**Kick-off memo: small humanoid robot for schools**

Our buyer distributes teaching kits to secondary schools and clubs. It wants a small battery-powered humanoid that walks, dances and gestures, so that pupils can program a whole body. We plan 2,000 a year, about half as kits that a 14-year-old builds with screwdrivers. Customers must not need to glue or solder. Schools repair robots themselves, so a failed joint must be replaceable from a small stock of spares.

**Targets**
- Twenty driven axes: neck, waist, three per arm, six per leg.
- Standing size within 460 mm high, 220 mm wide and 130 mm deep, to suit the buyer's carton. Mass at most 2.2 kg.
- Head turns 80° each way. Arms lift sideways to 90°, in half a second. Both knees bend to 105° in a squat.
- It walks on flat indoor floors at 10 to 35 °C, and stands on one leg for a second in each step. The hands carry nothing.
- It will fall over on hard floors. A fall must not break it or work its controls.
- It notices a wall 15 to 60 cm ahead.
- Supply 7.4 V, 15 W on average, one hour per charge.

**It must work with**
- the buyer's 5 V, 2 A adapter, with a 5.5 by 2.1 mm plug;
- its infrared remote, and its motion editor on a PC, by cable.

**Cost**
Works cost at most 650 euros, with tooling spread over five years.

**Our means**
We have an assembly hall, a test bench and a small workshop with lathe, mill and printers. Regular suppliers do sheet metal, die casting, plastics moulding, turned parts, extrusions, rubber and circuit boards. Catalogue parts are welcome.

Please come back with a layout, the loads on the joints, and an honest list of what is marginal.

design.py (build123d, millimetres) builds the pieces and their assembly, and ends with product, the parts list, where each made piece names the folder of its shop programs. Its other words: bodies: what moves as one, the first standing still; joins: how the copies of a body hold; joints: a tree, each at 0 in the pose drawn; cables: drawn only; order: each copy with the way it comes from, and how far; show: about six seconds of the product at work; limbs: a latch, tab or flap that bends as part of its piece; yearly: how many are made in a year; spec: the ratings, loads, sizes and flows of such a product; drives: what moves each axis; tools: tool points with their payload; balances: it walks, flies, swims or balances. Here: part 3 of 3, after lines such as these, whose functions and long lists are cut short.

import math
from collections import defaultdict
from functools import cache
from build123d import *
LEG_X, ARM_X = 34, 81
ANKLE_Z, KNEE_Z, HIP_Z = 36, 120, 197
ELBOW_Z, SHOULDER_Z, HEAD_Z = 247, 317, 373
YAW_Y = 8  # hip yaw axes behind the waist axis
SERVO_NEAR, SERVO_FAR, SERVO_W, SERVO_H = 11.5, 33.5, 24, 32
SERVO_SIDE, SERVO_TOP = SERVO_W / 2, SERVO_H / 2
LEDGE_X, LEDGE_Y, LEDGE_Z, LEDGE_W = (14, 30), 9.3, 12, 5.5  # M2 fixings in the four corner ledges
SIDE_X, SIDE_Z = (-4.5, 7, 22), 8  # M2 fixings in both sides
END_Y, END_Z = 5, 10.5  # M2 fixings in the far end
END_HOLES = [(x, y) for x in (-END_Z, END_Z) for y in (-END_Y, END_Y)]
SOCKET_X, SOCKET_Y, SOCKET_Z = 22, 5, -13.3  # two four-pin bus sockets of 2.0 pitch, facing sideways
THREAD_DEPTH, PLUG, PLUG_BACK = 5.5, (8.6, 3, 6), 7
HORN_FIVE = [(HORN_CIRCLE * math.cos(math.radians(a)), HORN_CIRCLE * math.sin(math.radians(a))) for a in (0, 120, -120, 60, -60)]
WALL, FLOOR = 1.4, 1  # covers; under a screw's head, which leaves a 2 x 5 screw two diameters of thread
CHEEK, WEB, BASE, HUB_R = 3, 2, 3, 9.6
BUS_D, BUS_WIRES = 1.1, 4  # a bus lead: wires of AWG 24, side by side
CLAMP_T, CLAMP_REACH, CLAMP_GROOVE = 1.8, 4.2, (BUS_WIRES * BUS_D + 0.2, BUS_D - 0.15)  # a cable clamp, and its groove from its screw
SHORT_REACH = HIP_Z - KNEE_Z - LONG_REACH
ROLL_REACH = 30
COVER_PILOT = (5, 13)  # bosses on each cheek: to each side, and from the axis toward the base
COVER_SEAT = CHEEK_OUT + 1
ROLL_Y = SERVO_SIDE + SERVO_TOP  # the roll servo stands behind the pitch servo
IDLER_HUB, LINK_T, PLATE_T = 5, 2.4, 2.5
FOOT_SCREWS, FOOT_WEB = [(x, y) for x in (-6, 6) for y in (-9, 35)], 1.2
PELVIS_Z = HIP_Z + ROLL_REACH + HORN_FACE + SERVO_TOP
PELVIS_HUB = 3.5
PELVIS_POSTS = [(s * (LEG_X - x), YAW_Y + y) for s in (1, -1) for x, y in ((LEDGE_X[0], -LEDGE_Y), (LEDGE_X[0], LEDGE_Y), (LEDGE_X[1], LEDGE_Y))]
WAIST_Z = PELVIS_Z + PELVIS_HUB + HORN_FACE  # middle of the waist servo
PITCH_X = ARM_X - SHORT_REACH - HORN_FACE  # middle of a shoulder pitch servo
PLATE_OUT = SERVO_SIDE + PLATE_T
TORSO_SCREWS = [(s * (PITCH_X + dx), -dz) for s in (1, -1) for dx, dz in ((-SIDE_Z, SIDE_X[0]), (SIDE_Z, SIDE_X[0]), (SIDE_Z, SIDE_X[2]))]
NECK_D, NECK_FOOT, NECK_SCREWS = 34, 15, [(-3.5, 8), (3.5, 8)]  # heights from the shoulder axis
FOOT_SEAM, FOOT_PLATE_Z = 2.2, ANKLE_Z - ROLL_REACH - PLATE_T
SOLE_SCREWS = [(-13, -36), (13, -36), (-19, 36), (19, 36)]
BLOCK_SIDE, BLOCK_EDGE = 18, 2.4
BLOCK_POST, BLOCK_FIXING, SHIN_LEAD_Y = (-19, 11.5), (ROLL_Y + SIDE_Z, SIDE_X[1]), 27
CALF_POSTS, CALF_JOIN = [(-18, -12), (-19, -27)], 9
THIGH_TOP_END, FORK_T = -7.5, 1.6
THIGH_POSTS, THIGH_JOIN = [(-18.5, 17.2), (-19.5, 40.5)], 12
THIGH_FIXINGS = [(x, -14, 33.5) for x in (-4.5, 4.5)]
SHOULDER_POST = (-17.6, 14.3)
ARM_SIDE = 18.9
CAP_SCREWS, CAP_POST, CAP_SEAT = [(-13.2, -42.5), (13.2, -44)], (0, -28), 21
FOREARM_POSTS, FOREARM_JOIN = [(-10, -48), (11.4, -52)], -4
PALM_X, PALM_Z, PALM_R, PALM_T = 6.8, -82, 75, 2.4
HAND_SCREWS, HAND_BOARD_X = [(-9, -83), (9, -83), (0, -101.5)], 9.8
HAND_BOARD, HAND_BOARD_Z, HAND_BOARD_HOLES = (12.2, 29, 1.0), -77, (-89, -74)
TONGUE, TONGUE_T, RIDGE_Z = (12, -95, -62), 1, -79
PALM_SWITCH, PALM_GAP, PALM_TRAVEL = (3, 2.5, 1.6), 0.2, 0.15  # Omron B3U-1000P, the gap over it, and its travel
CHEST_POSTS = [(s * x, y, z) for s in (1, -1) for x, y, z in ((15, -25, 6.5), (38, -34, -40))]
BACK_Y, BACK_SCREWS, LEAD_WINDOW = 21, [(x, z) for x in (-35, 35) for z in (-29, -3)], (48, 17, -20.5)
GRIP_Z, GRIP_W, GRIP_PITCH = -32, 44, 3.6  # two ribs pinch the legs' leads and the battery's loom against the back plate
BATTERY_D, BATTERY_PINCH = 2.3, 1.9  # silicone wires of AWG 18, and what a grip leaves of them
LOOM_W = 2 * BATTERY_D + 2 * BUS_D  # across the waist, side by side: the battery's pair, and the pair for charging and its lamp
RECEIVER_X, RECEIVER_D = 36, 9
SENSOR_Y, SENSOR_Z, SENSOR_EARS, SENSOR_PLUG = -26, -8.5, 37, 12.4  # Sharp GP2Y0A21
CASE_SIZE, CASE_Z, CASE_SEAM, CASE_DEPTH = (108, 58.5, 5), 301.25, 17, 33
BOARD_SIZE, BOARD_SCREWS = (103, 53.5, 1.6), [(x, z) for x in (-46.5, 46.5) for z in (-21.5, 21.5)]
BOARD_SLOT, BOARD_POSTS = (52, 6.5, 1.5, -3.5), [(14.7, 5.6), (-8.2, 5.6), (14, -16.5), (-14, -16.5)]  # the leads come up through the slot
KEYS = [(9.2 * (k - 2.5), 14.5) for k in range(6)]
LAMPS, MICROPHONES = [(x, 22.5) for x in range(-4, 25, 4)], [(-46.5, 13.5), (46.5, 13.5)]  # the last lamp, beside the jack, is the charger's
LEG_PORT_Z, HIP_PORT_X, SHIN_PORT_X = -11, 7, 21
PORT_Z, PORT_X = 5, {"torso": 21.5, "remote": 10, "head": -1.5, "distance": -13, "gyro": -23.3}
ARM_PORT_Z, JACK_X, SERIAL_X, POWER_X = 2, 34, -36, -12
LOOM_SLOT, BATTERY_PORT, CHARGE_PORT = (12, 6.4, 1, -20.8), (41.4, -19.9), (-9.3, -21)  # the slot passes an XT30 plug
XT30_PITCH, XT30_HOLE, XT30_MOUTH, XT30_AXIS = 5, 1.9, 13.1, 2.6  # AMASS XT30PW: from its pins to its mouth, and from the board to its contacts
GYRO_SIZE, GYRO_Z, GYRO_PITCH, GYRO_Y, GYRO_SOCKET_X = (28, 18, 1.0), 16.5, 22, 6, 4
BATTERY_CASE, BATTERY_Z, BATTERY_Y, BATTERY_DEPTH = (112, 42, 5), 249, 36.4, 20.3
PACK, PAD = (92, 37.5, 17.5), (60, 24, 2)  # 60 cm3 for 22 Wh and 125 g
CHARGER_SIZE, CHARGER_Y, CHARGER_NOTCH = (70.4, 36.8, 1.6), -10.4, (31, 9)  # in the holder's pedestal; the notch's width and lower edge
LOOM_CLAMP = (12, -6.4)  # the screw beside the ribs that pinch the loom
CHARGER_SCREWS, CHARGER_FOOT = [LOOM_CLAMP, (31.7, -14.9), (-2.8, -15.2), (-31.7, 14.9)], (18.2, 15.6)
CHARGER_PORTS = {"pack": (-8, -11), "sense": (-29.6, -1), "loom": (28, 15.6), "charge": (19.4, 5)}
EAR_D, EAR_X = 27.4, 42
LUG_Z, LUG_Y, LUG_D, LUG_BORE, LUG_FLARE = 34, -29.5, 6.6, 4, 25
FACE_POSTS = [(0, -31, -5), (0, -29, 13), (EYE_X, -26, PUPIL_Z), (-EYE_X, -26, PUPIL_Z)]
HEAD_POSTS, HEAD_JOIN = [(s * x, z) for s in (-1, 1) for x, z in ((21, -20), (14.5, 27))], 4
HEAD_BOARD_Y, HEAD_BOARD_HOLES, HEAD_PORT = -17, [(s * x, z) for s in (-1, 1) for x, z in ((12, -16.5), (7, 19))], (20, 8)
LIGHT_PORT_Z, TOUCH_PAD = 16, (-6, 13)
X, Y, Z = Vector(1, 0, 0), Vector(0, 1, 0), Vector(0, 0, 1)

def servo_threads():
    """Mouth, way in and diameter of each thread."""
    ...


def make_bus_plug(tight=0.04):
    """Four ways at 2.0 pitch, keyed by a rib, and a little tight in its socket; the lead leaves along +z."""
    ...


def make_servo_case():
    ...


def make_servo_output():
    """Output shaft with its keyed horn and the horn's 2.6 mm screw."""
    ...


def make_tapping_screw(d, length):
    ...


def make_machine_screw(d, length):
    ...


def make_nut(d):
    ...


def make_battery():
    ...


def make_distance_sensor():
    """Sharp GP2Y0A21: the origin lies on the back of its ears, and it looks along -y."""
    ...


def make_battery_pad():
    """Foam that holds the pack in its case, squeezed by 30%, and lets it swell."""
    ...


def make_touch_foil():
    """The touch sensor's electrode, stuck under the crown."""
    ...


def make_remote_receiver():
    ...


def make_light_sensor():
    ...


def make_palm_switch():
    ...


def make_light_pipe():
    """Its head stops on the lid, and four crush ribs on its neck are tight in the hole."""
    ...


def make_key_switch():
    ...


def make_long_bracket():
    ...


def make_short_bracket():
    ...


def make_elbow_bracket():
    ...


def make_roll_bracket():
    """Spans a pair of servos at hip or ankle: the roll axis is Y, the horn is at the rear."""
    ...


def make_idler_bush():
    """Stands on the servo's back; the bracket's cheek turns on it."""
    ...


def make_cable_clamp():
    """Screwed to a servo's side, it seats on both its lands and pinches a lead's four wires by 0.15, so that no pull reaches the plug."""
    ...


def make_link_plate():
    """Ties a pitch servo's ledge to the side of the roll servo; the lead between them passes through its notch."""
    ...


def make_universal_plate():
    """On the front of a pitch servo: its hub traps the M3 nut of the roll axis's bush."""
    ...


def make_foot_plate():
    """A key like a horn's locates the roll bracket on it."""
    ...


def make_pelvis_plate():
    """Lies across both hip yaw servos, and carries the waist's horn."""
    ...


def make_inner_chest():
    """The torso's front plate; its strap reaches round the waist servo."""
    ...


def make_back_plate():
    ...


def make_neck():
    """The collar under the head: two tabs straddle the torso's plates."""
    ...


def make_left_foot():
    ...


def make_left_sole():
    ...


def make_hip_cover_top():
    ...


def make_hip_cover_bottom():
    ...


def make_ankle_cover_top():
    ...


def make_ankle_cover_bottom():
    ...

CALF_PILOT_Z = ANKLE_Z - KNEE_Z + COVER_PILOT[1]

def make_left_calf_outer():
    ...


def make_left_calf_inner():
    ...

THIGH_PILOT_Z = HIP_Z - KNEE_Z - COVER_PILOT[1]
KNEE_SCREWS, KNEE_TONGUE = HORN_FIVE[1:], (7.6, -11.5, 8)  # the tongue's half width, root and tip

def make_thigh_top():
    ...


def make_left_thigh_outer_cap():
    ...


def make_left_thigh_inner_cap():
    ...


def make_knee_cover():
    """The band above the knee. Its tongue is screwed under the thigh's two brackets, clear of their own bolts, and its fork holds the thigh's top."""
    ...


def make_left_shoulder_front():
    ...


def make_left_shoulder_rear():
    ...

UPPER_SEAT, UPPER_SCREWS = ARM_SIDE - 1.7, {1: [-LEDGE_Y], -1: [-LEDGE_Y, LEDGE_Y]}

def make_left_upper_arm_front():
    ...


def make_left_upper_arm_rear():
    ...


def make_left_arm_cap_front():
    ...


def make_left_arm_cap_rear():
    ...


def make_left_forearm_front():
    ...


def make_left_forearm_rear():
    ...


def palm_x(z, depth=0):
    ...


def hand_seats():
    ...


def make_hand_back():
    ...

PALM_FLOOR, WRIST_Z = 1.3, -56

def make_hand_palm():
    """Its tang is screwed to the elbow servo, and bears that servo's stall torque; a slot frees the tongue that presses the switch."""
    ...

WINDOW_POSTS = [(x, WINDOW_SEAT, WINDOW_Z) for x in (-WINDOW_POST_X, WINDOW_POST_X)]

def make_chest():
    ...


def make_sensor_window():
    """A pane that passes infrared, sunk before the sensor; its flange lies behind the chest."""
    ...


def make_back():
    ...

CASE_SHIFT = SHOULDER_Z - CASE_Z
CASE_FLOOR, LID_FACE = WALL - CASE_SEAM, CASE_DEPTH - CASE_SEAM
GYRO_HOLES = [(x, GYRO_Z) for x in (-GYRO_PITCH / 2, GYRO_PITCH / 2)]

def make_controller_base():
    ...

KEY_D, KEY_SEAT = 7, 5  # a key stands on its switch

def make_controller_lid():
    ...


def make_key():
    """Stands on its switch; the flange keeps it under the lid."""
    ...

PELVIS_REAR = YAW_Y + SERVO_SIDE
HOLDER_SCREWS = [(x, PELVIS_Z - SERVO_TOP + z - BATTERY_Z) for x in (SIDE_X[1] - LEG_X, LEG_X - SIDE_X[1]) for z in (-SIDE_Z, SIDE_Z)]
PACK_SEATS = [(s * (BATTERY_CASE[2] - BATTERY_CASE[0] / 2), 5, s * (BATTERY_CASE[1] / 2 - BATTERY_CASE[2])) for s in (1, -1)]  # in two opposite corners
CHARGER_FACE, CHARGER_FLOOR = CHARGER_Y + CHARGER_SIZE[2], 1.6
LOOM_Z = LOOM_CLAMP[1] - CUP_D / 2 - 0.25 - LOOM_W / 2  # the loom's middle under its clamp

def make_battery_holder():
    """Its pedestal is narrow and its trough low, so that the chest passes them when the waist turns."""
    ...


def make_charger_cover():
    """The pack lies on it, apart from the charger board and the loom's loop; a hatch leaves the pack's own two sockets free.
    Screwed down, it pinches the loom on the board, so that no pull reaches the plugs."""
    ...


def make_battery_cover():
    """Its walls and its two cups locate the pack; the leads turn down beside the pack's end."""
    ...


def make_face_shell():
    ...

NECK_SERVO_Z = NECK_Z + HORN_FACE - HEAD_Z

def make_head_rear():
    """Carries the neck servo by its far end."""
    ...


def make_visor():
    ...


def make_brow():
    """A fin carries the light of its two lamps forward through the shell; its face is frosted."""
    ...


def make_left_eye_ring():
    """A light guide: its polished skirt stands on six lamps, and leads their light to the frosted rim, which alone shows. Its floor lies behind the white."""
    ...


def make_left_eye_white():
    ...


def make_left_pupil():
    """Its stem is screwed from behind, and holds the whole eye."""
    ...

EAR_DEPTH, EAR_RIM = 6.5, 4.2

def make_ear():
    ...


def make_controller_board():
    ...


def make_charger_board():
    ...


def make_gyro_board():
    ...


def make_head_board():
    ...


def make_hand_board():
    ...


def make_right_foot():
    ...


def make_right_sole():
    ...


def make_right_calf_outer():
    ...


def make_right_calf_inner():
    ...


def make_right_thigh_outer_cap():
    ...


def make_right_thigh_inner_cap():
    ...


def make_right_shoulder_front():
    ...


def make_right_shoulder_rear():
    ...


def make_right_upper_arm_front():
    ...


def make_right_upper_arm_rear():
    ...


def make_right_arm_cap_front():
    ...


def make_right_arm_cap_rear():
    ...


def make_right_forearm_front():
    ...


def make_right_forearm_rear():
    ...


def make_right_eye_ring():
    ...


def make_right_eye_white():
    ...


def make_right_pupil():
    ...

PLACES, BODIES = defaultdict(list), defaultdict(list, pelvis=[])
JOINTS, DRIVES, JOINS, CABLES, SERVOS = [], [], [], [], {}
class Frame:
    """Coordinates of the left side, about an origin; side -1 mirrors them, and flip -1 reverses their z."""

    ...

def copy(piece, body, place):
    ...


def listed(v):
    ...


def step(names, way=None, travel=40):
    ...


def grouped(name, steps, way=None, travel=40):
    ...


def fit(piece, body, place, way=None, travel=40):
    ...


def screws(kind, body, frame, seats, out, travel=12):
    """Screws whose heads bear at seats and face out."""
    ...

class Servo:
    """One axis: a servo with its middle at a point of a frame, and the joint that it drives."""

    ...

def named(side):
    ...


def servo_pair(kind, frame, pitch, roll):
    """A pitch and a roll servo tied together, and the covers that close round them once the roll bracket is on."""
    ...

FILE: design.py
def leg(side):
    hand, Hand = named(side), named(side).capitalize()
    foot, ankle, shin, thigh, hip, yoke = (f"{hand} {link}" for link in ("foot", "ankle", "shin", "thigh", "hip", "hip yoke"))
    floor, low, knee, high = Frame((LEG_X, 0, 0), side), Frame((LEG_X, 0, ANKLE_Z), side), Frame((LEG_X, 0, KNEE_Z), side), Frame((LEG_X, 0, HIP_Z), side, -1)
    outward, inward = X * side, X * -side
    other = named(-side)
    arms_out = {f"{hand} shoulder roll": 80, f"{other} shoulder roll": 80}
    legs_apart = {**arms_out, f"{hand} hip roll": 45, f"{other} hip roll": 45}
    hip_yaw = Servo(f"{hand} hip yaw", "pelvis", yoke, floor, (0, YAW_Y, PELVIS_Z - SERVO_TOP), -X, -Z, Y, yoke, Z * side, (-45, 45), legs_apart)
    hip_roll = Servo(f"{hand} hip roll", hip, yoke, high, (0, ROLL_Y, 0), Z, Y, -Z, hip, Y * -side, (-10, 45), {**arms_out, f"{other} hip roll": 15})
    hip_pitch = Servo(f"{hand} hip pitch", hip, thigh, high, (0, 0, 0), Z, -X, Z, thigh, -X, (-25, 90))
    knee_pitch = Servo(f"{hand} knee", shin, thigh, knee, (0, 0, 0), -Z, -X, Z, shin, X, (0, 120), {f"{hand} hip pitch": 65, f"{hand} ankle pitch": 55})  # it folds fully in a squat
    ankle_pitch = Servo(f"{hand} ankle pitch", ankle, shin, low, (0, 0, 0), Z, -X, Z, ankle, -X, (-30, 55))  # further toes down, the calf would meet the heel
    ankle_roll = Servo(f"{hand} ankle roll", ankle, foot, low, (0, ROLL_Y, 0), Z, Y, -Z, foot, Y * -side, (-25, 25), {**arms_out, f"{other} hip roll": 10})
    # The calf's skirts come down to the foot, so the controller narrows the ankle's roll with its pitch: 15 at 25, 9 at 35, 5 at 45, none at the ends.

    steps = [fit("Foot plate", foot, Pos(floor.at((0, 0, FOOT_PLATE_Z)))), fit("Roll bracket", foot, low.upright(), Z),
             screws("Tapping screw 2x5", foot, low, [(x, y, FOOT_WEB - ROLL_REACH) for x, y in FOOT_SCREWS], Z),
             fit(f"{Hand} foot", foot, floor.upright(), Z, 50), fit(f"{Hand} sole", foot, floor.upright(), -Z, 10),
             screws("Tapping screw 2x8", foot, floor, [(x, y, FOOT_PLATE_Z - FLOOR) for x, y in SOLE_SCREWS], -Z),
             *servo_pair("ankle", low, ankle_pitch, ankle_roll)]
    shin_steps = [*knee_pitch.plugged(), fit("Long bracket", shin, low.place(z=-Z, x=X), -Z, 10), knee_pitch.end_screws()]
    steps += [*grouped(f"{hand} shin frame", shin_steps, Z, 70), *ankle_pitch.idler(), ankle_pitch.horn_screws(), knee_pitch.plug(-Y),
              fit(f"{Hand} calf outer", shin, knee.upright(), outward), fit(f"{Hand} calf inner", shin, knee.upright(), inward, 45),
              screws("Tapping screw 2x8", shin, knee, [(CALF_JOIN - FLOOR, y, z) for y, z in CALF_POSTS], -X, 45),
              screws("Tapping screw 2x5", shin, knee, [(-COVER_SEAT - FLOOR, COVER_PILOT[0], CALF_PILOT_Z)], -X)]
    thigh_steps = [fit("Short bracket", thigh, knee.place(z=-Z, x=X)), fit("Long bracket", thigh, high.place(z=-Z, x=X), Z, 10),
                   step([copy("Nut M2", thigh, knee.place((x, y, SHORT_REACH + WEB), Z, X)) for x, y in END_HOLES], Z, 6),
                   screws("Screw M2x6 with thread lock", thigh, knee, [(x, y, SHORT_REACH - WEB) for x, y in END_HOLES], -Z),
                   fit("Knee cover", thigh, knee.upright(), -Z, 40), screws("Tapping screw 2x8", thigh, knee, [(x, y, SHORT_REACH + WEB) for x, y in KNEE_SCREWS], Z)]
    steps += [*grouped(f"{hand} thigh frame", thigh_steps, Z, 40), *knee_pitch.idler(), knee_pitch.horn_screws()]
    hip_steps = [*hip_yaw.plugged(Y), fit("Roll bracket", yoke, high.upright(), -Z, 10), hip_yaw.horn_screws(holes=HORN_FIVE), *servo_pair("hip", high, hip_pitch, hip_roll),
                 hip_yaw.plug(-Y), *hip_yaw.clamp(SIDE_X[2], -Y, -Z, -X, leads=2)]  # the shin's lead is laid in under the hip's cover, with both its ends free
    steps += [*grouped(f"{hand} hip unit", hip_steps, Z, 60), *hip_pitch.idler(), hip_pitch.horn_screws(), knee_pitch.plug(Y), *knee_pitch.clamp(SIDE_X[1], Y, X, X),
              fit("Thigh top", thigh, knee.upright(), -Y, 25), screws("Tapping screw 2x8", thigh, knee, [Vector(at) + Y * FORK_T for at in THIGH_FIXINGS], Y),
              fit(f"{Hand} thigh outer cap", thigh, knee.upright(), outward, 60), fit(f"{Hand} thigh inner cap", thigh, knee.upright(), inward, 45),
              screws("Tapping screw 2x8", thigh, knee, [(THIGH_JOIN - FLOOR, y, z) for y, z in THIGH_POSTS], -X, 48),
              screws("Tapping screw 2x5", thigh, knee, [(-COVER_SEAT - FLOOR, -COVER_PILOT[0], THIGH_PILOT_Z)], -X)]
    return grouped(f"{hand} leg", steps, outward if side < 0 else None, 70)

def arm(side, pitch):
    hand, Hand = named(side), named(side).capitalize()
    shoulder, upper, fore = f"{hand} shoulder", f"{hand} upper arm", f"{hand} forearm"
    top, mid = Frame((ARM_X, 0, SHOULDER_Z), side), Frame((ARM_X, 0, ELBOW_Z), side)
    outward, turned = X * side, Pos(mid.at((0, 0, 0))) * Rot(0, 0, 90 - 90 * side)
    roll = Servo(f"{hand} shoulder roll", upper, shoulder, top, (0, 0, 0), -Z, -Y, -X, upper, Y * -side, (0, 100))
    elbow = Servo(f"{hand} elbow", fore, upper, mid, (0, 0, 0), -Z, -Y, Z, fore, Y * side, (0, 100), {f"{hand} shoulder roll": 90})
    board_steps = [fit("Hand board", fore, mid.place((HAND_BOARD_X + HAND_BOARD[2], 0, HAND_BOARD_Z), -X, Y * -side)), fit("Palm switch", fore, mid.place((HAND_BOARD_X, 0, RIDGE_Z), -X, Y), -outward, 5)]
    JOINS.append([*board_steps[1]["put"], *board_steps[0]["put"], "solder"])
    hand_steps = [fit("Hand back", fore, turned), *grouped(f"{hand} hand board", board_steps, -outward, 12),
                  screws("Tapping screw 1.7x4", fore, mid, [(HAND_BOARD_X, 0, z) for z in HAND_BOARD_HOLES], -X),
                  fit("Hand palm", fore, turned, -outward, 20),
                  screws("Tapping screw 1.7x5", fore, mid, [(x - PALM_FLOOR - 0.3, y, z) for x, y, z in hand_seats()], -X)]
    fore_steps = [*elbow.plugged(-X), *elbow.clamp(SIDE_X[1], -X, Y, Y), *grouped(f"{hand} hand", hand_steps, -Z, 10), elbow.end_screws(holes=[(u, -END_Y) for u in (-END_Z, END_Z)]), elbow.plug(X),
                  fit(f"{Hand} forearm front", fore, mid.upright(), -Y, 25), fit(f"{Hand} forearm rear", fore, mid.upright(), Y, 30),
                  screws("Tapping screw 2x8", fore, mid, [(x, FOREARM_JOIN + FLOOR, z) for x, z in FOREARM_POSTS], Y, 30)]
    front_steps = [fit(f"{Hand} upper arm front", upper, top.upright()), fit(f"{Hand} arm cap front", upper, top.upright(), -Y, 10),
                   screws("Tapping screw 2x5", upper, top, [(CAP_POST[0], FLOOR - ARM_SIDE - 1, CAP_POST[1])], Y)]
    steps = [*roll.plugged(-X), *roll.clamp(SIDE_X[2], -X, Y, -Y), fit("Elbow bracket", upper, mid.place(z=-Z, x=Y), -Z, 10), roll.end_screws(),
             *grouped(f"{hand} forearm unit", fore_steps, -Z, 35), *elbow.idler(), elbow.horn_screws(), roll.plug(X),
             *grouped(f"{hand} upper arm front", front_steps, -Y, 30), fit(f"{Hand} upper arm rear", upper, top.upright(), Y, 30),
             *[screws("Screw M2x10", upper, top, [(x, s * UPPER_SEAT, -LEDGE_X[0]) for x in UPPER_SCREWS[-s]], Y * s) for s in (-1, 1)],
             fit(f"{Hand} arm cap rear", upper, top.upright(), Y, 10), screws("Tapping screw 2x5", upper, top, [(x, CAP_SEAT + FLOOR, z) for x, z in CAP_SCREWS], Y)]
    return [fit("Short bracket", shoulder, top.place(z=X, x=Y), outward, 10), pitch.horn_screws(holes=HORN_FIVE),
            *grouped(f"{hand} arm", steps, outward, 35), *roll.idler(), roll.horn_screws(),
            fit(f"{Hand} shoulder front", shoulder, top.upright(), -Y, 30), fit(f"{Hand} shoulder rear", shoulder, top.upright(), Y, 40),
            screws("Tapping screw 2x8", shoulder, top, [(SHOULDER_POST[0], FLOOR - 10, SHOULDER_POST[1])], Y, 45),
            screws("Tapping screw 2x5", shoulder, top, [(-COVER_PILOT[1], COVER_SEAT + FLOOR, -COVER_PILOT[0])], Y)]


def head():
    frame = Frame((0, 0, HEAD_Z))
    here = frame.upright()
    neck = Servo("neck", "head", "torso", frame, (0, 0, NECK_SERVO_Z), Y, -Z, -Y, "head", Z, (-90, 90))
    face = [fit("Face shell", "head", here), fit("Brow", "head", here, -Y, 15), fit("Visor", "head", here, -Y, 35)]
    face += [step([copy(f"{hand} {piece}", "head", here) for hand in ("Left", "Right")], -Y, 25) for piece in ("eye ring", "eye white", "pupil")]
    face += [screws("Tapping screw 2x5", "head", frame, [Vector(at) + Y * FLOOR for at in FACE_POSTS], Y),
             fit("Light sensor", "head", Pos(frame.at((0, LUG_Y + 0.3, LUG_Z))), Y, 20), fit("Touch foil", "head", here, Y, 15),
             fit("Head board", "head", frame.place((0, HEAD_BOARD_Y + 1.6, 0), -Y, X), Y, 25),
             screws("Tapping screw 2x8", "head", frame, [(x, HEAD_BOARD_Y + 1.6, z) for x, z in HEAD_BOARD_HOLES], Y)]
    JOINS.extend([["Brow-1", "Face shell-1", "glue"], ["Ear-1", "Face shell-1", "glue"], ["Ear-2", "Face shell-1", "glue"], ["Light sensor-1", "Face shell-1", "glue"], ["Touch foil-1", "Face shell-1", "glue"]])
    return [*neck.plugged(X, -X), fit("Neck", "torso", Pos(0, 0, SHOULDER_Z), -Z, 10), neck.horn_screws(),
            fit("Head rear", "head", here, Y, 45), neck.end_screws(FLOOR), *grouped("face", face, -Y, 45),
            screws("Tapping screw 2x8", "head", frame, [(x, HEAD_JOIN + FLOOR, z) for x, z in HEAD_POSTS], Y, 35),
            *[fit("Ear", "head", frame.place(X * s * (EAR_X - EAR_DEPTH), X * s), X * s, 10) for s in (1, -1)]]


def controller():
    frame = Frame((0, BACK_Y + CASE_SEAM, CASE_Z))
    here = frame.upright()
    switches = [copy("Key switch", "torso", frame.place((x, 0, z), Y, X)) for x, z in KEYS]
    board_steps = [fit("Controller board", "torso", frame.place((0, -BOARD_SIZE[2], 0), Y, -X)), step(switches, Y, 8)]
    JOINS.extend([switch, "Controller board-1", "solder"] for switch in switches)
    pipes = [copy("Light pipe", "torso", frame.place((x, LID_FACE, z), Y)) for x, z in LAMPS]
    JOINS.extend([pipe, "Controller lid-1", "press"] for pipe in pipes)
    return [fit("Controller base", "torso", here, Y, 10),
            screws("Tapping screw 2x8", "torso", frame, [(x, CASE_FLOOR, z + CASE_SHIFT) for x, z in BACK_SCREWS], Y),
            fit("Gyro board", "torso", frame.place((0, GYRO_Y - CASE_SEAM, GYRO_Z), Y, -X), Y, 20),
            screws("Tapping screw 2x5", "torso", frame, [(x, GYRO_Y - CASE_SEAM + GYRO_SIZE[2], z) for x, z in GYRO_HOLES], Y),
            *grouped("controller board", board_steps, Y, 10), step([copy("Key", "torso", frame.place((x, KEY_SEAT, z), Y)) for x, z in KEYS], Y, 8),
            *grouped("controller lid", [fit("Controller lid", "torso", here), step(pipes, Y, 18)], Y, 25), screws("Tapping screw 2x8", "torso", frame, [(x, FLOOR, z) for x, z in BOARD_SCREWS], Y, 25)]


def robot():
    ground, torso, pack = Frame((0, 0, 0)), Frame((0, 0, SHOULDER_Z)), Frame((0, BATTERY_Y, BATTERY_Z))
    here = torso.upright()
    waist = Servo("waist", "torso", "pelvis", ground, (0, 0, WAIST_Z), -Y, -Z, -Y, "torso", Z, (-45, 45), {"left shoulder roll": 60, "right shoulder roll": 60})
    steps = [*leg(1), *leg(-1)]
    steps += grouped("waist", [*waist.plugged(), fit("Pelvis plate", "pelvis", Pos(0, 0, PELVIS_Z), -Z, 10), waist.horn_screws(PELVIS_HUB - 1.7, HORN_FIVE)], Z, 15)
    steps += [screws("Screw M2x10", "pelvis", ground, [(x, y, PELVIS_Z + WEB) for x, y in PELVIS_POSTS], Z),
              fit("Battery holder", "pelvis", pack.upright(), Y, 10), screws("Screw M2x6", "pelvis", pack, [(x, PELVIS_REAR + WALL - BATTERY_Y, z) for x, z in HOLDER_SCREWS], Y),
              fit("Charger board", "pelvis", pack.place(Y * CHARGER_Y, Y, -X), Y, 20), fit("Charger cover", "pelvis", pack.upright(), Y, 20),  # the loom is plugged in between the two
              screws("Tapping screw 2x8", "pelvis", pack, [(x, CHARGER_FACE + CHARGER_FLOOR, z) for x, z in CHARGER_SCREWS], Y, 20)]
    pitches = {s: Servo(f"{named(s)} shoulder pitch", "torso", f"{named(s)} shoulder", Frame((PITCH_X, 0, SHOULDER_Z), s), (0, 0, 0), -Z, X, Y, f"{named(s)} shoulder", -X, (-150, 150)) for s in (1, -1)}
    frame = [fit("Inner chest", "torso", here), *[part for s, servo in pitches.items() for part in grouped(f"{named(s)} shoulder servo", servo.plugged(*([Y, -Y] if s > 0 else [-Y])), Y, 20)],
             screws("Screw M2x6", "torso", torso, [(x, -PLATE_OUT, z) for x, z in TORSO_SCREWS], -Y),
             fit("Back plate", "torso", here, Y, 10), screws("Screw M2x6", "torso", torso, [(x, PLATE_OUT, z) for x, z in TORSO_SCREWS], Y),
             *grouped("head", head(), Z, 15),
             *[screws("Tapping screw 2x8", "torso", torso, [(x, s * (PLATE_OUT + WEB), z) for x, z in NECK_SCREWS], Y * s) for s in (-1, 1)]]
    steps += [*grouped("torso frame", frame, Z, 40), waist.end_screws(PLATE_T),
              *[{**step(waist.plug(X * s)["put"]), "path": [[7 * s, 0, 0], [0, 0, 6], [0, -25, 0]]} for s in (1, -1)],  # in over the strap
              fit("Distance sensor", "torso", Pos(torso.at((0, SENSOR_Y, SENSOR_Z))), -Y, 15),
              screws("Tapping screw 2.6x8", "torso", torso, [(x, SENSOR_Y - 1.5, SENSOR_Z) for x in (-SENSOR_EARS / 2, SENSOR_EARS / 2)], -Y),
              fit("Remote receiver", "torso", Pos(torso.at((RECEIVER_X, 0, SERVO_NEAR))), X, 30)]
    chest = [fit("Chest", "torso", here), fit("Sensor window", "torso", here, Y, 50), screws("Tapping screw 2x5", "torso", torso, [Vector(at) + Y * FLOOR for at in WINDOW_POSTS], Y)]
    steps += [*grouped("chest", chest, -Y, 55), screws("Tapping screw 2x8", "torso", torso, [Vector(at) + Y * FLOOR for at in CHEST_POSTS], Y, 50),
              fit("Back", "torso", here, Y, 30), *controller(), *arm(1, pitches[1]), *arm(-1, pitches[-1]),
              {**fit("Battery", "pelvis", pack.upright()), "path": [[0, 15, 0], [35, 0, 0]]},  # it is plugged in while it lies beside the hatch
              *grouped("battery cover", [fit("Battery cover", "pelvis", pack.upright()), fit("Battery pad", "pelvis", pack.upright(), -Y, 20)], Y, 25),
              screws("Tapping screw 2x5", "pelvis", pack, [Vector(at) + Y * FLOOR for at in PACK_SEATS], Y, 20)]
    JOINS.append(["Battery pad-1", "Battery cover-1", "glue"])
    return steps


ORDER = robot()


def copies(piece, shape):
    return [place * shape for place in PLACES[piece]]


# ================================================================ leads
SIGNAL_D = 0.7  # AWG 28, which the SH and the PH contacts both take
BOARD_Y = BACK_Y + CASE_SEAM  # the controller's board, on the lid's side
UNDER_BOARD_Y = BOARD_Y - BOARD_SIZE[2]
XH_MATED, PH_MATED = 9.8, 8  # upright sockets with their plugs


# Rails. Each servo holds its own driver, overload cut-out and potentiometer, and has no brake; it takes 0.7 A at its lasting torque and 1.7 A stalled.
#   7.4 V from the 3 Ah pack, 14 A with every servo at its lasting torque, 34 A with all stalled: XT30 socket (15 A, 30 A for a minute) and 20 A fuse on the charger board,
#     then the loom across the waist, with an XT30 plug and a grip at each end, and on the controller a MOSFET that the power switch turns off, which cuts every drive.
#     The loom's minus wire is the only return: neither thin lead carries one.
#   7.4 V servo bus (ground, supply, transmit, receive), in eight chains of three servos at most: 2.1 A lasting, and 5.1 A until the cut-outs act.
#     Each chain has its own 3 A resettable fuse, XH socket (3 A) and wires of AWG 24, so that a jammed limb drops neither the others nor the logic.
#     Transmit (pin 3) and receive (pin 4) are the servo's, as on the DRS-0101's socket. Every lead runs pin for pin, and the pair is crossed once, on the controller.
#     Hip chains: hip yaw, hip roll, hip pitch. Shin chains: knee, ankle pitch, ankle roll.
#     Arm chains: shoulder roll, elbow, hand board (palm switch). Torso chain: left shoulder pitch, waist, right shoulder pitch.
#     Head chain: neck, head board (lamps, touch foil, light sensor).
#   5 V, 0.15 A, from the controller's regulator, behind a 0.5 A fuse of its own: its logic and microphone amplifiers, the distance sensor (analog input),
#     the remote receiver (capture input), the gyro board (I2C).
#   5 V, 2 A from the controller's charging jack and its 3 A fuse, by one thin wire of the loom, to the charger board: 8.4 V, 1 A through a 2 A fuse into the pack's XT30.
#     The other thin wire works the charging lamp beside the jack. The pack's three-wire lead brings the cell tap and both ends of its thermistor.
def lead(d, start, way_points, end, wires=BUS_WIRES):
    """Wires side by side, from a socket, through points (body, place, direction), into another socket. A fourth entry is the way across the lead there."""
    stations = [(body, Vector(at), Vector(way).normalized(), [Vector(v) for v in flat]) for body, at, way, *flat in (start, *way_points, (*end[:2], -Vector(end[2]), *end[3:]))]
    before, runs = stations[0][2], [[] for _ in range(wires)]
    across = Y if before.Z else Z
    for body, at, way, flat in stations:
        if before.cross(way).length > 0.01:
            across = across.rotate(Axis((0, 0, 0), before.cross(way)), before.get_angle(way))
        if flat:
            across = (flat[0] - way * flat[0].dot(way)).normalized() * math.copysign(1, across.dot(flat[0]))
        before = way
        for k, run in enumerate(runs):
            run.append([body, listed(at + across * d * (k - (wires - 1) / 2)), listed(way)])
    CABLES.extend({"d": d, "finish": "black rubber", "through": run} for run in runs)


def from_port(d, x, z, way_points, end, wires=BUS_WIRES):
    """A lead from an upright socket of the controller: it turns over, and goes down through the board's slot."""
    top, toward = BOARD_Y + (XH_MATED if d == BUS_D else PH_MATED), math.copysign(1, BOARD_SLOT[3] - z)
    port_z, slot_z = CASE_Z + z, CASE_Z + BOARD_SLOT[3] - 0.8 * toward
    turn = [((x, top + abs(slot_z - port_z) / 2, (port_z + slot_z) / 2), Z * toward), ((x, top, slot_z), -Y), ((x, UNDER_BOARD_Y, slot_z), -Y)]
    lead(d, ("torso", (x, top, port_z), Y, X), [*(("torso", *point) for point in turn), *way_points], end, wires)


def gripped(x, gap=CLAMP_GROOVE[1]):
    """A lead's points on its way down under the back's two ribs."""
    return [("torso", (x, PLATE_OUT + gap / 2, SHOULDER_Z + GRIP_Z + dz), -Z, X) for dz in (2.5, -2.5)]


def wiring(side):
    """Each lead that crosses a joint has a loop for that joint's whole range."""
    hand = named(side)
    frame = Frame((0, 0, 0), side)
    on = lambda link, at, way, *flat: (link if link in ("torso", "pelvis") else f"{hand} {link}", frame.at(at), frame.way(way), *map(frame.way, flat))
    socket = lambda joint, way: SERVOS[f"{hand} {joint}"].socket(way)
    clamped = lambda joint, way, level=0: SERVOS[f"{hand} {joint}"].through_clamp(way, level)
    down_the_back = lambda x: [on("torso", (x, 20, 293), (0, -1, -0.35), X), *gripped(side * x)]
    beside_hip = LEG_X - BLOCK_SIDE + WALL + 1.1
    # the legs' leads come down inside the back, near the waist's axis and well clear of the battery's case
    from_port(BUS_D, side * HIP_PORT_X, LEG_PORT_Z,
              [*down_the_back(10), on("torso", (11, 15.3, 275.3), (0, 0.1, -1)), on("pelvis", (12, 24.6, 270.6), Y, X), on("pelvis", (12, 30, 265.2), -Z, X), on("pelvis", (12, 25, 259.8), -Y)], socket("hip yaw", Y))
    lead(BUS_D, socket("hip yaw", -Y),
         [on("pelvis", (11, -6.6, 254), (-0.2, 0, -1), X), *clamped("hip yaw", -Z), on("hip yoke", (7, 3, 226), Y, X), on("hip yoke", (6, 28, 226), (0, 1, -0.4)), on("hip yoke", (7, 31, 219), (0.2, -0.6, -1)),
          on("hip yoke", (13, 19, 217), (0.6, -1, -0.2)), on("hip", (beside_hip, 14.7, 210), -Z, Y), on("hip", (beside_hip, 14.7, 180.5), -Z)], socket("hip roll", -X))
    from_port(BUS_D, side * SHIN_PORT_X, LEG_PORT_Z,
              [*down_the_back(18), on("torso", (18.3, 15, 273.6), (0.1, 0, -1)), on("pelvis", (23, 10, 268), (0.7, -0.7, 0), (1, 1, 0)), on("pelvis", (26, 2, 268.4), -Y), on("pelvis", (21, -7, 267), (-0.7, -0.6, -0.3)),
               on("pelvis", (12, -12, 258), (-0.5, 0, -1), X), on("pelvis", (7.8, -8.5, 248), (0, 0.4, -1), X), *clamped("hip yaw", -Z, 1),
               on("hip yoke", (12, 0, 224.5), (0.4, 1, -0.1)), on("hip yoke", (15, 39, 226), Y, X), on("hip yoke", (15, 44, 221), -Z), on("hip yoke", (15, 39, 216), -Y),
               on("hip", (beside_hip, SHIN_LEAD_Y, 209), -Z, Y), on("hip", (beside_hip, SHIN_LEAD_Y, 161), -Z),
               on("hip", (20, 34, 156), (0.3, 1, -0.2), X), on("hip", (28, 43, 156), X, Z), on("hip", (45, 43, 156), X), on("hip", (49.5, 38.5, 156), -Y), on("hip", (45, 34, 155), -X), on("hip", (33, 33, 152), (-1, -0.3, -0.3)),
               on("thigh", (34, 17, 146), (1, -0.3, -0.6)), on("shin", (46.2, 17, 124), (0, -0.5, -1), X), *clamped("knee", -Z), on("shin", (47, 15.6, 104), (0, 0.3, -1), X), on("shin", (47.3, 12.5, 98.3), (0, -1, -0.3), (1, 0, 1))], socket("knee", Y))
    for kind, z in (("hip", HIP_Z - SOCKET_X), ("ankle", ANKLE_Z + SOCKET_X)):
        lead(BUS_D, socket(f"{kind} roll", X), [on(kind, (LEG_X + 11.5, 16.2, z), X), on(kind, (LEG_X + 15.3, 12, z), -Y)], socket(f"{kind} pitch", Y))
    lead(BUS_D, socket("knee", -Y), [on("shin", (47.3, -14, 92), -Z, X), on("shin", (31, -20, 78), -Z), on("ankle", (47.3, -16, 64), -Z, X)], socket("ankle pitch", -Y))
    lead(BUS_D, on("torso", (BOARD_SIZE[0] / 2 - 5, UNDER_BOARD_Y - 3, CASE_Z + ARM_PORT_Z), X, Z),
         [on("torso", (60, 34, 303), X), on("shoulder", (88, 36, 272), -Z), on("upper arm", (78, 33, 245), -X), on("upper arm", (68, 31, 262), Z), on("upper arm", (66.5, 30, 285), Z, Y),
          on("upper arm", (66.5, 21, 293.5), -Y, Z), on("upper arm", (66.8, 15.5, 291.8), (0, -1, -0.8)), on("upper arm", (67, 9.3, 286.2), -Y), *clamped("shoulder roll", Z),
          on("upper arm", (67.3, 8.9, 305), Y, Z), on("upper arm", (67.3, 13.9, 300), -Z, (1, -2, 0))], socket("shoulder roll", -X))
    lead(BUS_D, socket("shoulder roll", X),
         [on("upper arm", (93.7, 13.3, 289), -Z, (1, -2, 0)), on("upper arm", (93.8, 13, 281), -Z, Y), on("forearm", (68.5, 12.3, 260), (-0.3, 0, -1), Y), *clamped("elbow", -Z), on("forearm", (67.6, 13, 231), -Z, (1, 2, 0))], socket("elbow", -X))
    lead(BUS_D, socket("elbow", X), [on("forearm", (93, 13.3, 219), -Z), on("forearm", (93, 13.3, 214), -Z), on("forearm", (87, 0, 195), -Z, Y), on("forearm", (87.2, 0, 190), -Z, Y)],
         on("forearm", (ARM_X + HAND_BOARD_X - 1, 0, ELBOW_Z + HAND_BOARD_Z + HAND_BOARD[1] / 2 - 1), Z))
    lead(BUS_D, socket("shoulder pitch", -Y),  # its slack hangs in the strap, beside the waist servo
         [on("torso", (21.5, -14.5, 287), -Z, Y), on("torso", (21, -14.5, 277), -Z), on("torso", (20, -20.5, 271), -Y), on("torso", (19.5, -26.5, 277), Z), on("torso", (19, -23, 293), Z, Y)], SERVOS["waist"].socket(X * side))


def torso_wiring():
    port = lambda d, name, *rest: from_port(d, PORT_X[name], PORT_Z, *rest)
    over_waist = lambda x: ("torso", (x, 13, 303.2), (0, -1, 0.2), X)
    port(BUS_D, "torso", [("torso", (21.5, 28, 301), -Y, X)], SERVOS["left shoulder pitch"].socket(Y))
    port(BUS_D, "head", [over_waist(-2), ("torso", (-2, 4, 311), (0, -0.6, 1)), ("torso", (0, -8, 330), (0, -0.3, 1)), ("torso", (0, -12.2, 347), Z, X), ("head", (-8, -13.3, 368), (-0.6, 0, 1)),
                         ("head", (-24, 0, 378), Y), ("head", (-18, 16, 380.8), (0.4, 1, 0))], SERVOS["neck"].socket(-X))
    over_neck = [((17, 22, 386), Z, Y), ((11, 22, 391), -X), ((-8, 21, 391), -X), ((-16, 12.5, 391), -Y), ((-8, 4, 391), X), ((4, 8, 390), (1, 0.5, -0.2)), ((14, 9.5, 387), (1, -0.3, -0.4)), ((20, 1, 381.5), (0, -1, -0.2), X)]
    lead(BUS_D, SERVOS["neck"].socket(X), [("head", *point) for point in over_neck],  # long enough to plug with the face held off
         ("head", (HEAD_PORT[0], HEAD_BOARD_Y + 9.6, HEAD_Z + HEAD_PORT[1]), Y, X))
    lead(SIGNAL_D, ("head", (0, LUG_Y + 4.6, HEAD_Z + LUG_Z), Y, X), [("head", (0, -14, HEAD_Z + LUG_Z), Y), ("head", (0, -8, 400), -Z)], ("head", (0, HEAD_BOARD_Y + 3, HEAD_Z + LIGHT_PORT_Z), Z), 2)
    lead(SIGNAL_D, ("head", (TOUCH_PAD[0], -6, HEAD_Z + 38.1), -Z), [], ("head", (TOUCH_PAD[0], HEAD_BOARD_Y + 1.6, HEAD_Z + TOUCH_PAD[1]), Y), 1)
    port(SIGNAL_D, "distance", [over_waist(-9), ("torso", (0, -14.5, 309.5), -Y, X), ("torso", (0, -20.5, 320), Z), ("torso", (0, -24, 324.6), -Y)],
         ("torso", (0, SENSOR_Y - 1.5, SHOULDER_Z + SENSOR_Z + SENSOR_PLUG), Z, X), 3)
    port(SIGNAL_D, "remote", [over_waist(9.5), ("torso", (12, 4, 318), Z), ("torso", (20, 0, 330.5), X, Y)], ("torso", (RECEIVER_X - 5.5, 0, 330.8), -X, Y), 3)
    port(SIGNAL_D, "gyro", [("torso", (-18, 30, 304), (1, 0, 0.2), Y), ("torso", (-2, 29.5, 304.5), X, Y)], ("torso", (GYRO_SOCKET_X, 29.5, CASE_Z + GYRO_Z - GYRO_SIZE[1] / 2 + 0.5), -Z, X))


def battery_wiring():
    """The loom crosses the waist near its axis, between the back's ribs and the charger cover's, with slack for the waist's range."""
    on = lambda body, *points: [(body, *point) for point in points]
    face, slot_z = BATTERY_Y + CHARGER_FACE, CASE_Z + LOOM_SLOT[3]
    port = lambda name, dx=0, dy=XT30_AXIS, dz=0: (CHARGER_PORTS[name][0] + dx, face + dy, BATTERY_Z + CHARGER_PORTS[name][1] + dz)

    def across_waist(x, gap, radius):
        z = BATTERY_Z + LOOM_Z + x
        return [*gripped(x, gap), *on("torso", ((x, 15.6, 275.2), -Z, X)), *on("pelvis", ((x, 24, 267.2), Y, X), ((x, 32.5, 258.7), -Z, X), ((x, 31, z + radius), -Z, X)),
                *on("pelvis", *[((LOOM_CLAMP[0] + dx, face + gap / 2, z), X, Z) for dx in (-2.5, 2.5)])]

    thick, thin = BATTERY_D - LOOM_W / 2, LOOM_W / 2 - BUS_D
    lead(BATTERY_D, ("torso", (BATTERY_PORT[0] - XT30_MOUTH, BOARD_Y + XT30_AXIS, CASE_Z + BATTERY_PORT[1]), -X, Z),
         [*on("torso", ((21, BOARD_Y + XT30_AXIS + 0.8, CASE_Z + BATTERY_PORT[1]), (-1, 0.3, 0), Z), ((9.8, 44.6, slot_z), -X, (0, 1, 2)), ((1.4, 36.6, slot_z), -Y, X), ((0.5, 29.6, 287.5), Z, X), ((thick, 22.5, 294.6), -Y, X)),
          *across_waist(thick, BATTERY_PINCH, 10.5), *on("pelvis", ((19.6, 29, BATTERY_Z + LOOM_Z + thick), X, Z), (port("loom", dz=-21.5), Z, X))], ("pelvis", port("loom", dz=-14), -Z, X), 2)
    lead(BUS_D, ("torso", (CHARGE_PORT[0], BOARD_Y + PH_MATED, CASE_Z + CHARGE_PORT[1]), Y, Z),
         [*on("torso", ((-6, BOARD_Y + PH_MATED + 3.4, slot_z), X), ((-2.6, BOARD_Y + PH_MATED, slot_z), -Y), ((-2.6, 34, slot_z - 1), -Y, Z), ((0, 25, 283), (0.4, -0.3, 1), X), ((thin, 19.6, 292), -Y, X)),
          *across_waist(thin, CLAMP_GROOVE[1], 7)], ("pelvis", port("charge", dz=-6.3), -Z, X), 2)
    # the pack's leads leave its end, turn down beside it, and run along the trough to the hatch
    end = -PACK[0] / 2
    lead(BATTERY_D, ("pelvis", (end, 46, 254), -X, Y),
         on("pelvis", ((end - 7, 46, 247), -Z, Y), ((end - 7, 45.8, 241.8), (0, -0.05, -1), Y), ((end - 7, 37.4, 233.5), -Y, Z), ((end, 30.4, 233.5), X, Z), ((-37, 30.2, 233.8), (1, 0, 0.1), Z)), ("pelvis", port("pack", -XT30_MOUTH), -X, Z), 2)
    lead(SIGNAL_D, ("pelvis", (end, 40.5, 250), -X, Y),
         on("pelvis", ((end - 3.5, 40.5, 246.5), -Z, Y), ((end - 3.5, 40.5, 239), -Z), ((end - 3, 36.5, 235), -Y, Z), ((end + 1, 33.4, 235), X, Z), ((-37, 33.4, 235), X, Z), ((-31, 35, 241), Z, X), (port("sense", dy=8.2, dz=-2.3), Z, X)),
         ("pelvis", port("sense", dy=5.9), Y, X), 3)


wiring(1), wiring(-1), torso_wiring(), battery_wiring()

if __name__ == "__main__":
    assembly = Compound(children=[
        *copies("Long bracket", make_long_bracket()),  # Long bracket
        *copies("Short bracket", make_short_bracket()),  # Short bracket
        *copies("Elbow bracket", make_elbow_bracket()),  # Elbow bracket
        *copies("Roll bracket", make_roll_bracket()),  # Roll bracket
        *copies("Link plate", make_link_plate()),  # Link plate
        *copies("Universal plate", make_universal_plate()),  # Universal plate
        *copies("Cable clamp", make_cable_clamp()),  # Cable clamp
        *copies("Foot plate", make_foot_plate()),  # Foot plate
        *copies("Pelvis plate", make_pelvis_plate()),  # Pelvis plate
        *copies("Inner chest", make_inner_chest()),  # Inner chest
        *copies("Back plate", make_back_plate()),  # Back plate
        *copies("Hip cover top", make_hip_cover_top()),  # Hip cover top
        *copies("Hip cover bottom", make_hip_cover_bottom()),  # Hip cover bottom
        *copies("Ankle cover top", make_ankle_cover_top()),  # Ankle cover top
        *copies("Ankle cover bottom", make_ankle_cover_bottom()),  # Ankle cover bottom
        *copies("Left calf outer", make_left_calf_outer()),  # Left calf outer
        *copies("Right calf outer", make_right_calf_outer()),  # Right calf outer
        *copies("Left calf inner", make_left_calf_inner()),  # Left calf inner
        *copies("Right calf inner", make_right_calf_inner()),  # Right calf inner
        *copies("Left thigh outer cap", make_left_thigh_outer_cap()),  # Left thigh outer cap
        *copies("Right thigh outer cap", make_right_thigh_outer_cap()),  # Right thigh outer cap
        *copies("Left thigh inner cap", make_left_thigh_inner_cap()),  # Left thigh inner cap
        *copies("Right thigh inner cap", make_right_thigh_inner_cap()),  # Right thigh inner cap
        *copies("Thigh top", make_thigh_top()),  # Thigh top
        *copies("Knee cover", make_knee_cover()),  # Knee cover
        *copies("Left upper arm front", make_left_upper_arm_front()),  # Left upper arm front
        *copies("Right upper arm front", make_right_upper_arm_front()),  # Right upper arm front
        *copies("Left upper arm rear", make_left_upper_arm_rear()),  # Left upper arm rear
        *copies("Right upper arm rear", make_right_upper_arm_rear()),  # Right upper arm rear
        *copies("Left arm cap front", make_left_arm_cap_front()),  # Left arm cap front
        *copies("Right arm cap front", make_right_arm_cap_front()),  # Right arm cap front
        *copies("Left arm cap rear", make_left_arm_cap_rear()),  # Left arm cap rear
        *copies("Right arm cap rear", make_right_arm_cap_rear()),  # Right arm cap rear
        *copies("Left forearm front", make_left_forearm_front()),  # Left forearm front
        *copies("Right forearm front", make_right_forearm_front()),  # Right forearm front
        *copies("Left forearm rear", make_left_forearm_rear()),  # Left forearm rear
        *copies("Right forearm rear", make_right_forearm_rear()),  # Right forearm rear
        *copies("Hand back", make_hand_back()),  # Hand back
        *copies("Chest", make_chest()),  # Chest
        *copies("Back", make_back()),  # Back
        *copies("Controller base", make_controller_base()),  # Controller base
        *copies("Controller lid", make_controller_lid()),  # Controller lid
        *copies("Battery holder", make_battery_holder()),  # Battery holder
        *copies("Charger cover", make_charger_cover()),  # Charger cover
        *copies("Battery cover", make_battery_cover()),  # Battery cover
        *copies("Face shell", make_face_shell()),  # Face shell
        *copies("Head rear", make_head_rear()),  # Head rear
        *copies("Left foot", make_left_foot()),  # Left foot
        *copies("Right foot", make_right_foot()),  # Right foot
        *copies("Left sole", make_left_sole()),  # Left sole
        *copies("Right sole", make_right_sole()),  # Right sole
        *copies("Left shoulder front", make_left_shoulder_front()),  # Left shoulder front
        *copies("Right shoulder front", make_right_shoulder_front()),  # Right shoulder front
        *copies("Left shoulder rear", make_left_shoulder_rear()),  # Left shoulder rear
        *copies("Right shoulder rear", make_right_shoulder_rear()),  # Right shoulder rear
        *copies("Key", make_key()),  # Key
        *copies("Idler bush", make_idler_bush()),  # Idler bush
        *copies("Neck", make_neck()),  # Neck
        *copies("Hand palm", make_hand_palm()),  # Hand palm
        *copies("Sensor window", make_sensor_window()),  # Sensor window
        *copies("Visor", make_visor()),  # Visor
        *copies("Brow", make_brow()),  # Brow
        *copies("Ear", make_ear()),  # Ear
        *copies("Left eye ring", make_left_eye_ring()),  # Left eye ring
        *copies("Right eye ring", make_right_eye_ring()),  # Right eye ring
        *copies("Left eye white", make_left_eye_white()),  # Left eye white
        *copies("Right eye white", make_right_eye_white()),  # Right eye white
        *copies("Left pupil", make_left_pupil()),  # Left pupil
        *copies("Right pupil", make_right_pupil()),  # Right pupil
        *copies("Controller board", make_controller_board()),  # Controller board
        *copies("Charger board", make_charger_board()),  # Charger board
        *copies("Gyro board", make_gyro_board()),  # Gyro board
        *copies("Head board", make_head_board()),  # Head board
        *copies("Hand board", make_hand_board()),  # Hand board
        *copies("Servo case", make_servo_case()),  # Servo case
        *copies("Servo output", make_servo_output()),  # Servo output
        *copies("Bus plug", make_bus_plug()),  # Bus plug
        *copies("Battery", make_battery()),  # Battery
        *copies("Battery pad", make_battery_pad()),  # Battery pad
        *copies("Touch foil", make_touch_foil()),  # Touch foil
        *copies("Distance sensor", make_distance_sensor()),  # Distance sensor
        *copies("Remote receiver", make_remote_receiver()),  # Remote receiver
        *copies("Light sensor", make_light_sensor()),  # Light sensor
        *copies("Light pipe", make_light_pipe()),  # Light pipe
        *copies("Key switch", make_key_switch()),  # Key switch

        *copies("Palm switch", make_palm_switch()),  # Palm switch
        *copies("Tapping screw 2x5", make_tapping_screw(2, 5)),  # Tapping screw 2x5
        *copies("Tapping screw 2x8", make_tapping_screw(2, 8)),  # Tapping screw 2x8
        *copies("Tapping screw 2.6x8", make_tapping_screw(2.6, 8)),  # Tapping screw 2.6x8
        *copies("Tapping screw 1.7x4", make_tapping_screw(1.7, 4)),  # Tapping screw 1.7x4
        *copies("Tapping screw 1.7x5", make_tapping_screw(1.7, 5)),  # Tapping screw 1.7x5
        *copies("Screw M2x6", make_machine_screw(2, 6)),  # Screw M2x6
        *copies("Screw M2x6 with thread lock", make_machine_screw(2, 6)),  # Screw M2x6 with thread lock
        *copies("Screw M2x8", make_machine_screw(2, 8)),  # Screw M2x8
        *copies("Screw M2x10", make_machine_screw(2, 10)),  # Screw M2x10
        *copies("Screw M3x8 with thread lock", make_machine_screw(3, 8)),  # Screw M3x8 with thread lock
        *copies("Nut M2", make_nut(2)),  # Nut M2
        *copies("Nut M3", make_nut(3)),  # Nut M3
    ])

WHITE_ABS, BLUE_ABS, GREY_NYLON = ("ABS", "#e6e1d4 plastic"), ("ABS", "#68aed6 plastic"), ("PA6-GF30", "#8d8d8c plastic")
MADE = {
    **dict.fromkeys(("Long bracket", "Short bracket", "Elbow bracket", "Roll bracket", "Link plate", "Universal plate", "Cable clamp", "Foot plate", "Pelvis plate",
                     "Inner chest", "Back plate"), GREY_NYLON),
    **dict.fromkeys(("Hip cover top", "Hip cover bottom", "Ankle cover top", "Ankle cover bottom", "Left calf outer", "Right calf outer", "Left calf inner",
                     "Right calf inner", "Left thigh outer cap", "Right thigh outer cap", "Left thigh inner cap", "Right thigh inner cap", "Thigh top", "Knee cover",
                     "Left upper arm front", "Right upper arm front", "Left upper arm rear", "Right upper arm rear", "Left arm cap front", "Right arm cap front",
                     "Left arm cap rear", "Right arm cap rear", "Left forearm front", "Right forearm front", "Left forearm rear", "Right forearm rear", "Hand back",
                     "Chest", "Back", "Controller base", "Controller lid", "Battery holder", "Charger cover", "Battery cover", "Face shell", "Head rear"), WHITE_ABS),
    **dict.fromkeys(("Left foot", "Right foot", "Left sole", "Right sole", "Left shoulder front", "Right shoulder front", "Left shoulder rear", "Right shoulder rear",
                     "Key"), BLUE_ABS),
    **dict.fromkeys(("Controller board", "Charger board", "Gyro board", "Head board", "Hand board"), ("FR4", "green plastic")),
    "Idler bush": ("acetal (POM)", "white plastic"),
    "Neck": ("PA6-GF30", "#b9b6ae plastic"),
    "Hand palm": ("PA6-GF30", "#b4b2ac plastic"),
    "Sensor window": ("PC", "#0a0a0c plastic"),
    "Visor": ("PC", "#94949a plastic"),
    "Brow": ("PC", "#7fd3ee plastic"),
    "Ear": ("PC", "#62b4e2 plastic"),
    "Left eye ring": ("PC", "#7be8a0 plastic"),
    "Right eye ring": ("PC", "#7be8a0 plastic"),
    "Left eye white": ("ABS", "white plastic"),
    "Right eye white": ("ABS", "white plastic"),
    "Left pupil": ("ABS", "black plastic"),
    "Right pupil": ("ABS", "black plastic"),
}
SERVO_NAME = "HerkuleX DRS-0101 smart servo 7.4 V, 1.2 N m, 266:1, with potentiometer encoder, driver, horn and mounting joints"
BOUGHT = {
    "Servo case": {"bought": SERVO_NAME, "finish": "black plastic", "material": "PA6-GF30", "grams": 42,
                   "threads": [{"male": False, "d": d, "pitch": {2: 0.4, 3: 0.5}[d], "from": listed(at), "to": listed(Vector(at) + Vector(way) * THREAD_DEPTH)} for at, way, d in servo_threads()]},
    "Servo output": {"bought": SERVO_NAME, "finish": "white plastic", "material": "acetal (POM)", "grams": 3},
    "Bus plug": {"bought": "four-way crimp plug of a bus lead, 2.0 pitch, 3 A, keyed", "finish": "white plastic", "material": "PA6", "grams": 0.2},
    "Battery": {"bought": "lithium polymer battery pack 7.4 V 3 Ah 10 C with protection board, 92 x 37.5 x 17.5, with two leads from one end: XT30 plug, and three-way SH plug for cell tap and thermistor", "finish": "#30343a plastic", "grams": 125},
    "Battery pad": {"bought": "self-adhesive foam pad 60 x 24 x 2", "finish": "black rubber", "material": "foam", "grams": 0.3},
    "Touch foil": {"bought": "self-adhesive copper foil 26 x 11", "finish": "copper", "material": "copper", "grams": 0.2},
    "Distance sensor": {"bought": "Sharp GP2Y0A21 infrared distance sensor 5 V", "finish": "black plastic", "material": "ABS", "grams": 3.6},
    "Remote receiver": {"bought": "infrared remote receiver module 38 kHz 5 V", "finish": "black plastic", "material": "PC", "grams": 1.2},
    "Light sensor": {"bought": "ambient light sensor, 4 mm phototransistor with leads", "finish": "black plastic", "material": "PC", "grams": 0.2},
    "Light pipe": {"bought": "press-in light pipe, 2 mm, 14.5 long, with head and ribbed neck", "finish": "clear", "material": "PC", "grams": 0.05},
    "Key switch": {"bought": "surface-mount key switch, 6 mm square, 12 V 50 mA", "finish": "black plastic", "grams": 0.25},
    "Palm switch": {"bought": "surface-mount tactile switch Omron B3U-1000P, 12 V 50 mA", "finish": "black plastic", "grams": 0.02},
    "Tapping screw 2x5": {"bought": "TAPPING 2x5"},
    "Tapping screw 2x8": {"bought": "TAPPING 2x8"},
    "Tapping screw 2.6x8": {"bought": "TAPPING 2.6x8"},
    "Tapping screw 1.7x4": {"bought": "TAPPING 1.7x4"},
    "Tapping screw 1.7x5": {"bought": "TAPPING 1.7x5"},
    "Screw M2x6": {"bought": "ISO7045 M2x6"},
    "Screw M2x6 with thread lock": {"bought": "ISO7045 M2x6"},
    "Screw M2x8": {"bought": "ISO7045 M2x8"},
    "Screw M2x10": {"bought": "ISO7045 M2x10"},
    "Screw M3x8 with thread lock": {"bought": "ISO7045 M3x8"},
    "Nut M2": {"bought": "ISO4032 M2"},
    "Nut M3": {"bought": "ISO4032 M3"},
}
PALM_SWING = round(math.degrees((PALM_GAP + PALM_TRAVEL) / (TONGUE[2] - RIDGE_Z)), 1)  # the tongue closes the gap and clicks the switch, which stops it
STRIDE = {"hip yaw": 10, "hip pitch": 55, "knee": 70, "ankle pitch": 15}
LEAN = 10  # of both legs, at hips and ankles: it brings the weight over one sole


def posture(neck=0, waist=0, left=(0, 0, 0), right=(0, 0, 0), over=None, lifted=None):
    """All twenty axes: each arm's shoulder pitch, shoulder roll and elbow, the foot that the weight is over, and the leg that is lifted."""
    angles = {"neck": neck, "waist": waist}
    for hand, arm_angles in (("left", left), ("right", right)):
        angles.update({f"{hand} {joint}": angle for joint, angle in zip(("shoulder pitch", "shoulder roll", "elbow"), arm_angles)})
        angles.update({f"{hand} {joint}": angle * (hand == lifted) for joint, angle in STRIDE.items()})
        roll = 0 if over is None else -LEAN if hand == over else LEAN
        angles.update({f"{hand} hip roll": roll, f"{hand} ankle roll": -roll})
    return angles


product = {
    "name": "Humanoid robot",
    "yearly": 2000,
    "pieces": {**{name: {"folder": name.lower().replace(" ", "_"), "material": material, "finish": finish} for name, (material, finish) in MADE.items()}, **BOUGHT},
    "bodies": dict(BODIES),
    "joins": JOINS,
    "joints": JOINTS,  # the ranges are the controller's limits; it also keeps the links apart where several joints move at once
    "drives": DRIVES,
    "tools": [{"on": f"Hand palm-{k}", "at": [s * (ARM_X + PALM_X), 0, ELBOW_Z + PALM_Z], "payload_kg": 0} for k, s in ((1, 1), (2, -1))],  # the hands have no drive
    "limbs": [{"name": f"{named(s)} palm key", "of": f"Hand palm-{k}", "box": [[-4, -TONGUE[0] / 2, TONGUE[1]], [HAND_BOARD_X, TONGUE[0] / 2, TONGUE[2]]],
               "at": listed((s * (ARM_X + palm_x(TONGUE[2], 0.65)), 0, ELBOW_Z + TONGUE[2])), "axis": [0, -s, 0], "range": [0, PALM_SWING]} for k, s in ((1, 1), (2, -1))],
    "balances": True,  # it walks, and sags without power
    "cables": CABLES,  # the plugs at boards, sensors and battery aren't drawn
    "order": ORDER,
    "show": [{"move": posture(neck=45, left=(0, 40, 25), right=(30, 40, 25)), "seconds": 0.8},
             {"move": posture(neck=-25, waist=-20, left=(15, 80, 95), right=(145, 25, 45)), "seconds": 1},
             {"move": posture(neck=-25, waist=-20, left=(15, 80, 95), right=(145, 50, 5)), "seconds": 0.5},
             {"move": posture(neck=-25, waist=-20, left=(15, 80, 95), right=(145, 25, 45), over="right"), "seconds": 0.5},
             {"move": posture(waist=12, left=(-35, 35, 20), right=(45, 35, 20), over="right", lifted="left"), "seconds": 0.9},
             {"move": posture(left=(0, 35, 20), right=(0, 35, 20), over="right"), "seconds": 0.5},
             {"move": posture(left=(0, 35, 20), right=(0, 35, 20), over="left"), "seconds": 0.5},
             {"move": posture(waist=-12, left=(45, 35, 20), right=(-35, 35, 20), over="left", lifted="right"), "seconds": 0.5},
             {"move": posture(left=(0, 20, 0), right=(0, 20, 0), over="left"), "seconds": 0.5},
             {"move": posture(), "seconds": 0.4}],
    "spec": {"size": [194, 112, 418], "grams": 1800, "volts": 7.4, "watts": 15, "run_hours": 1},
}
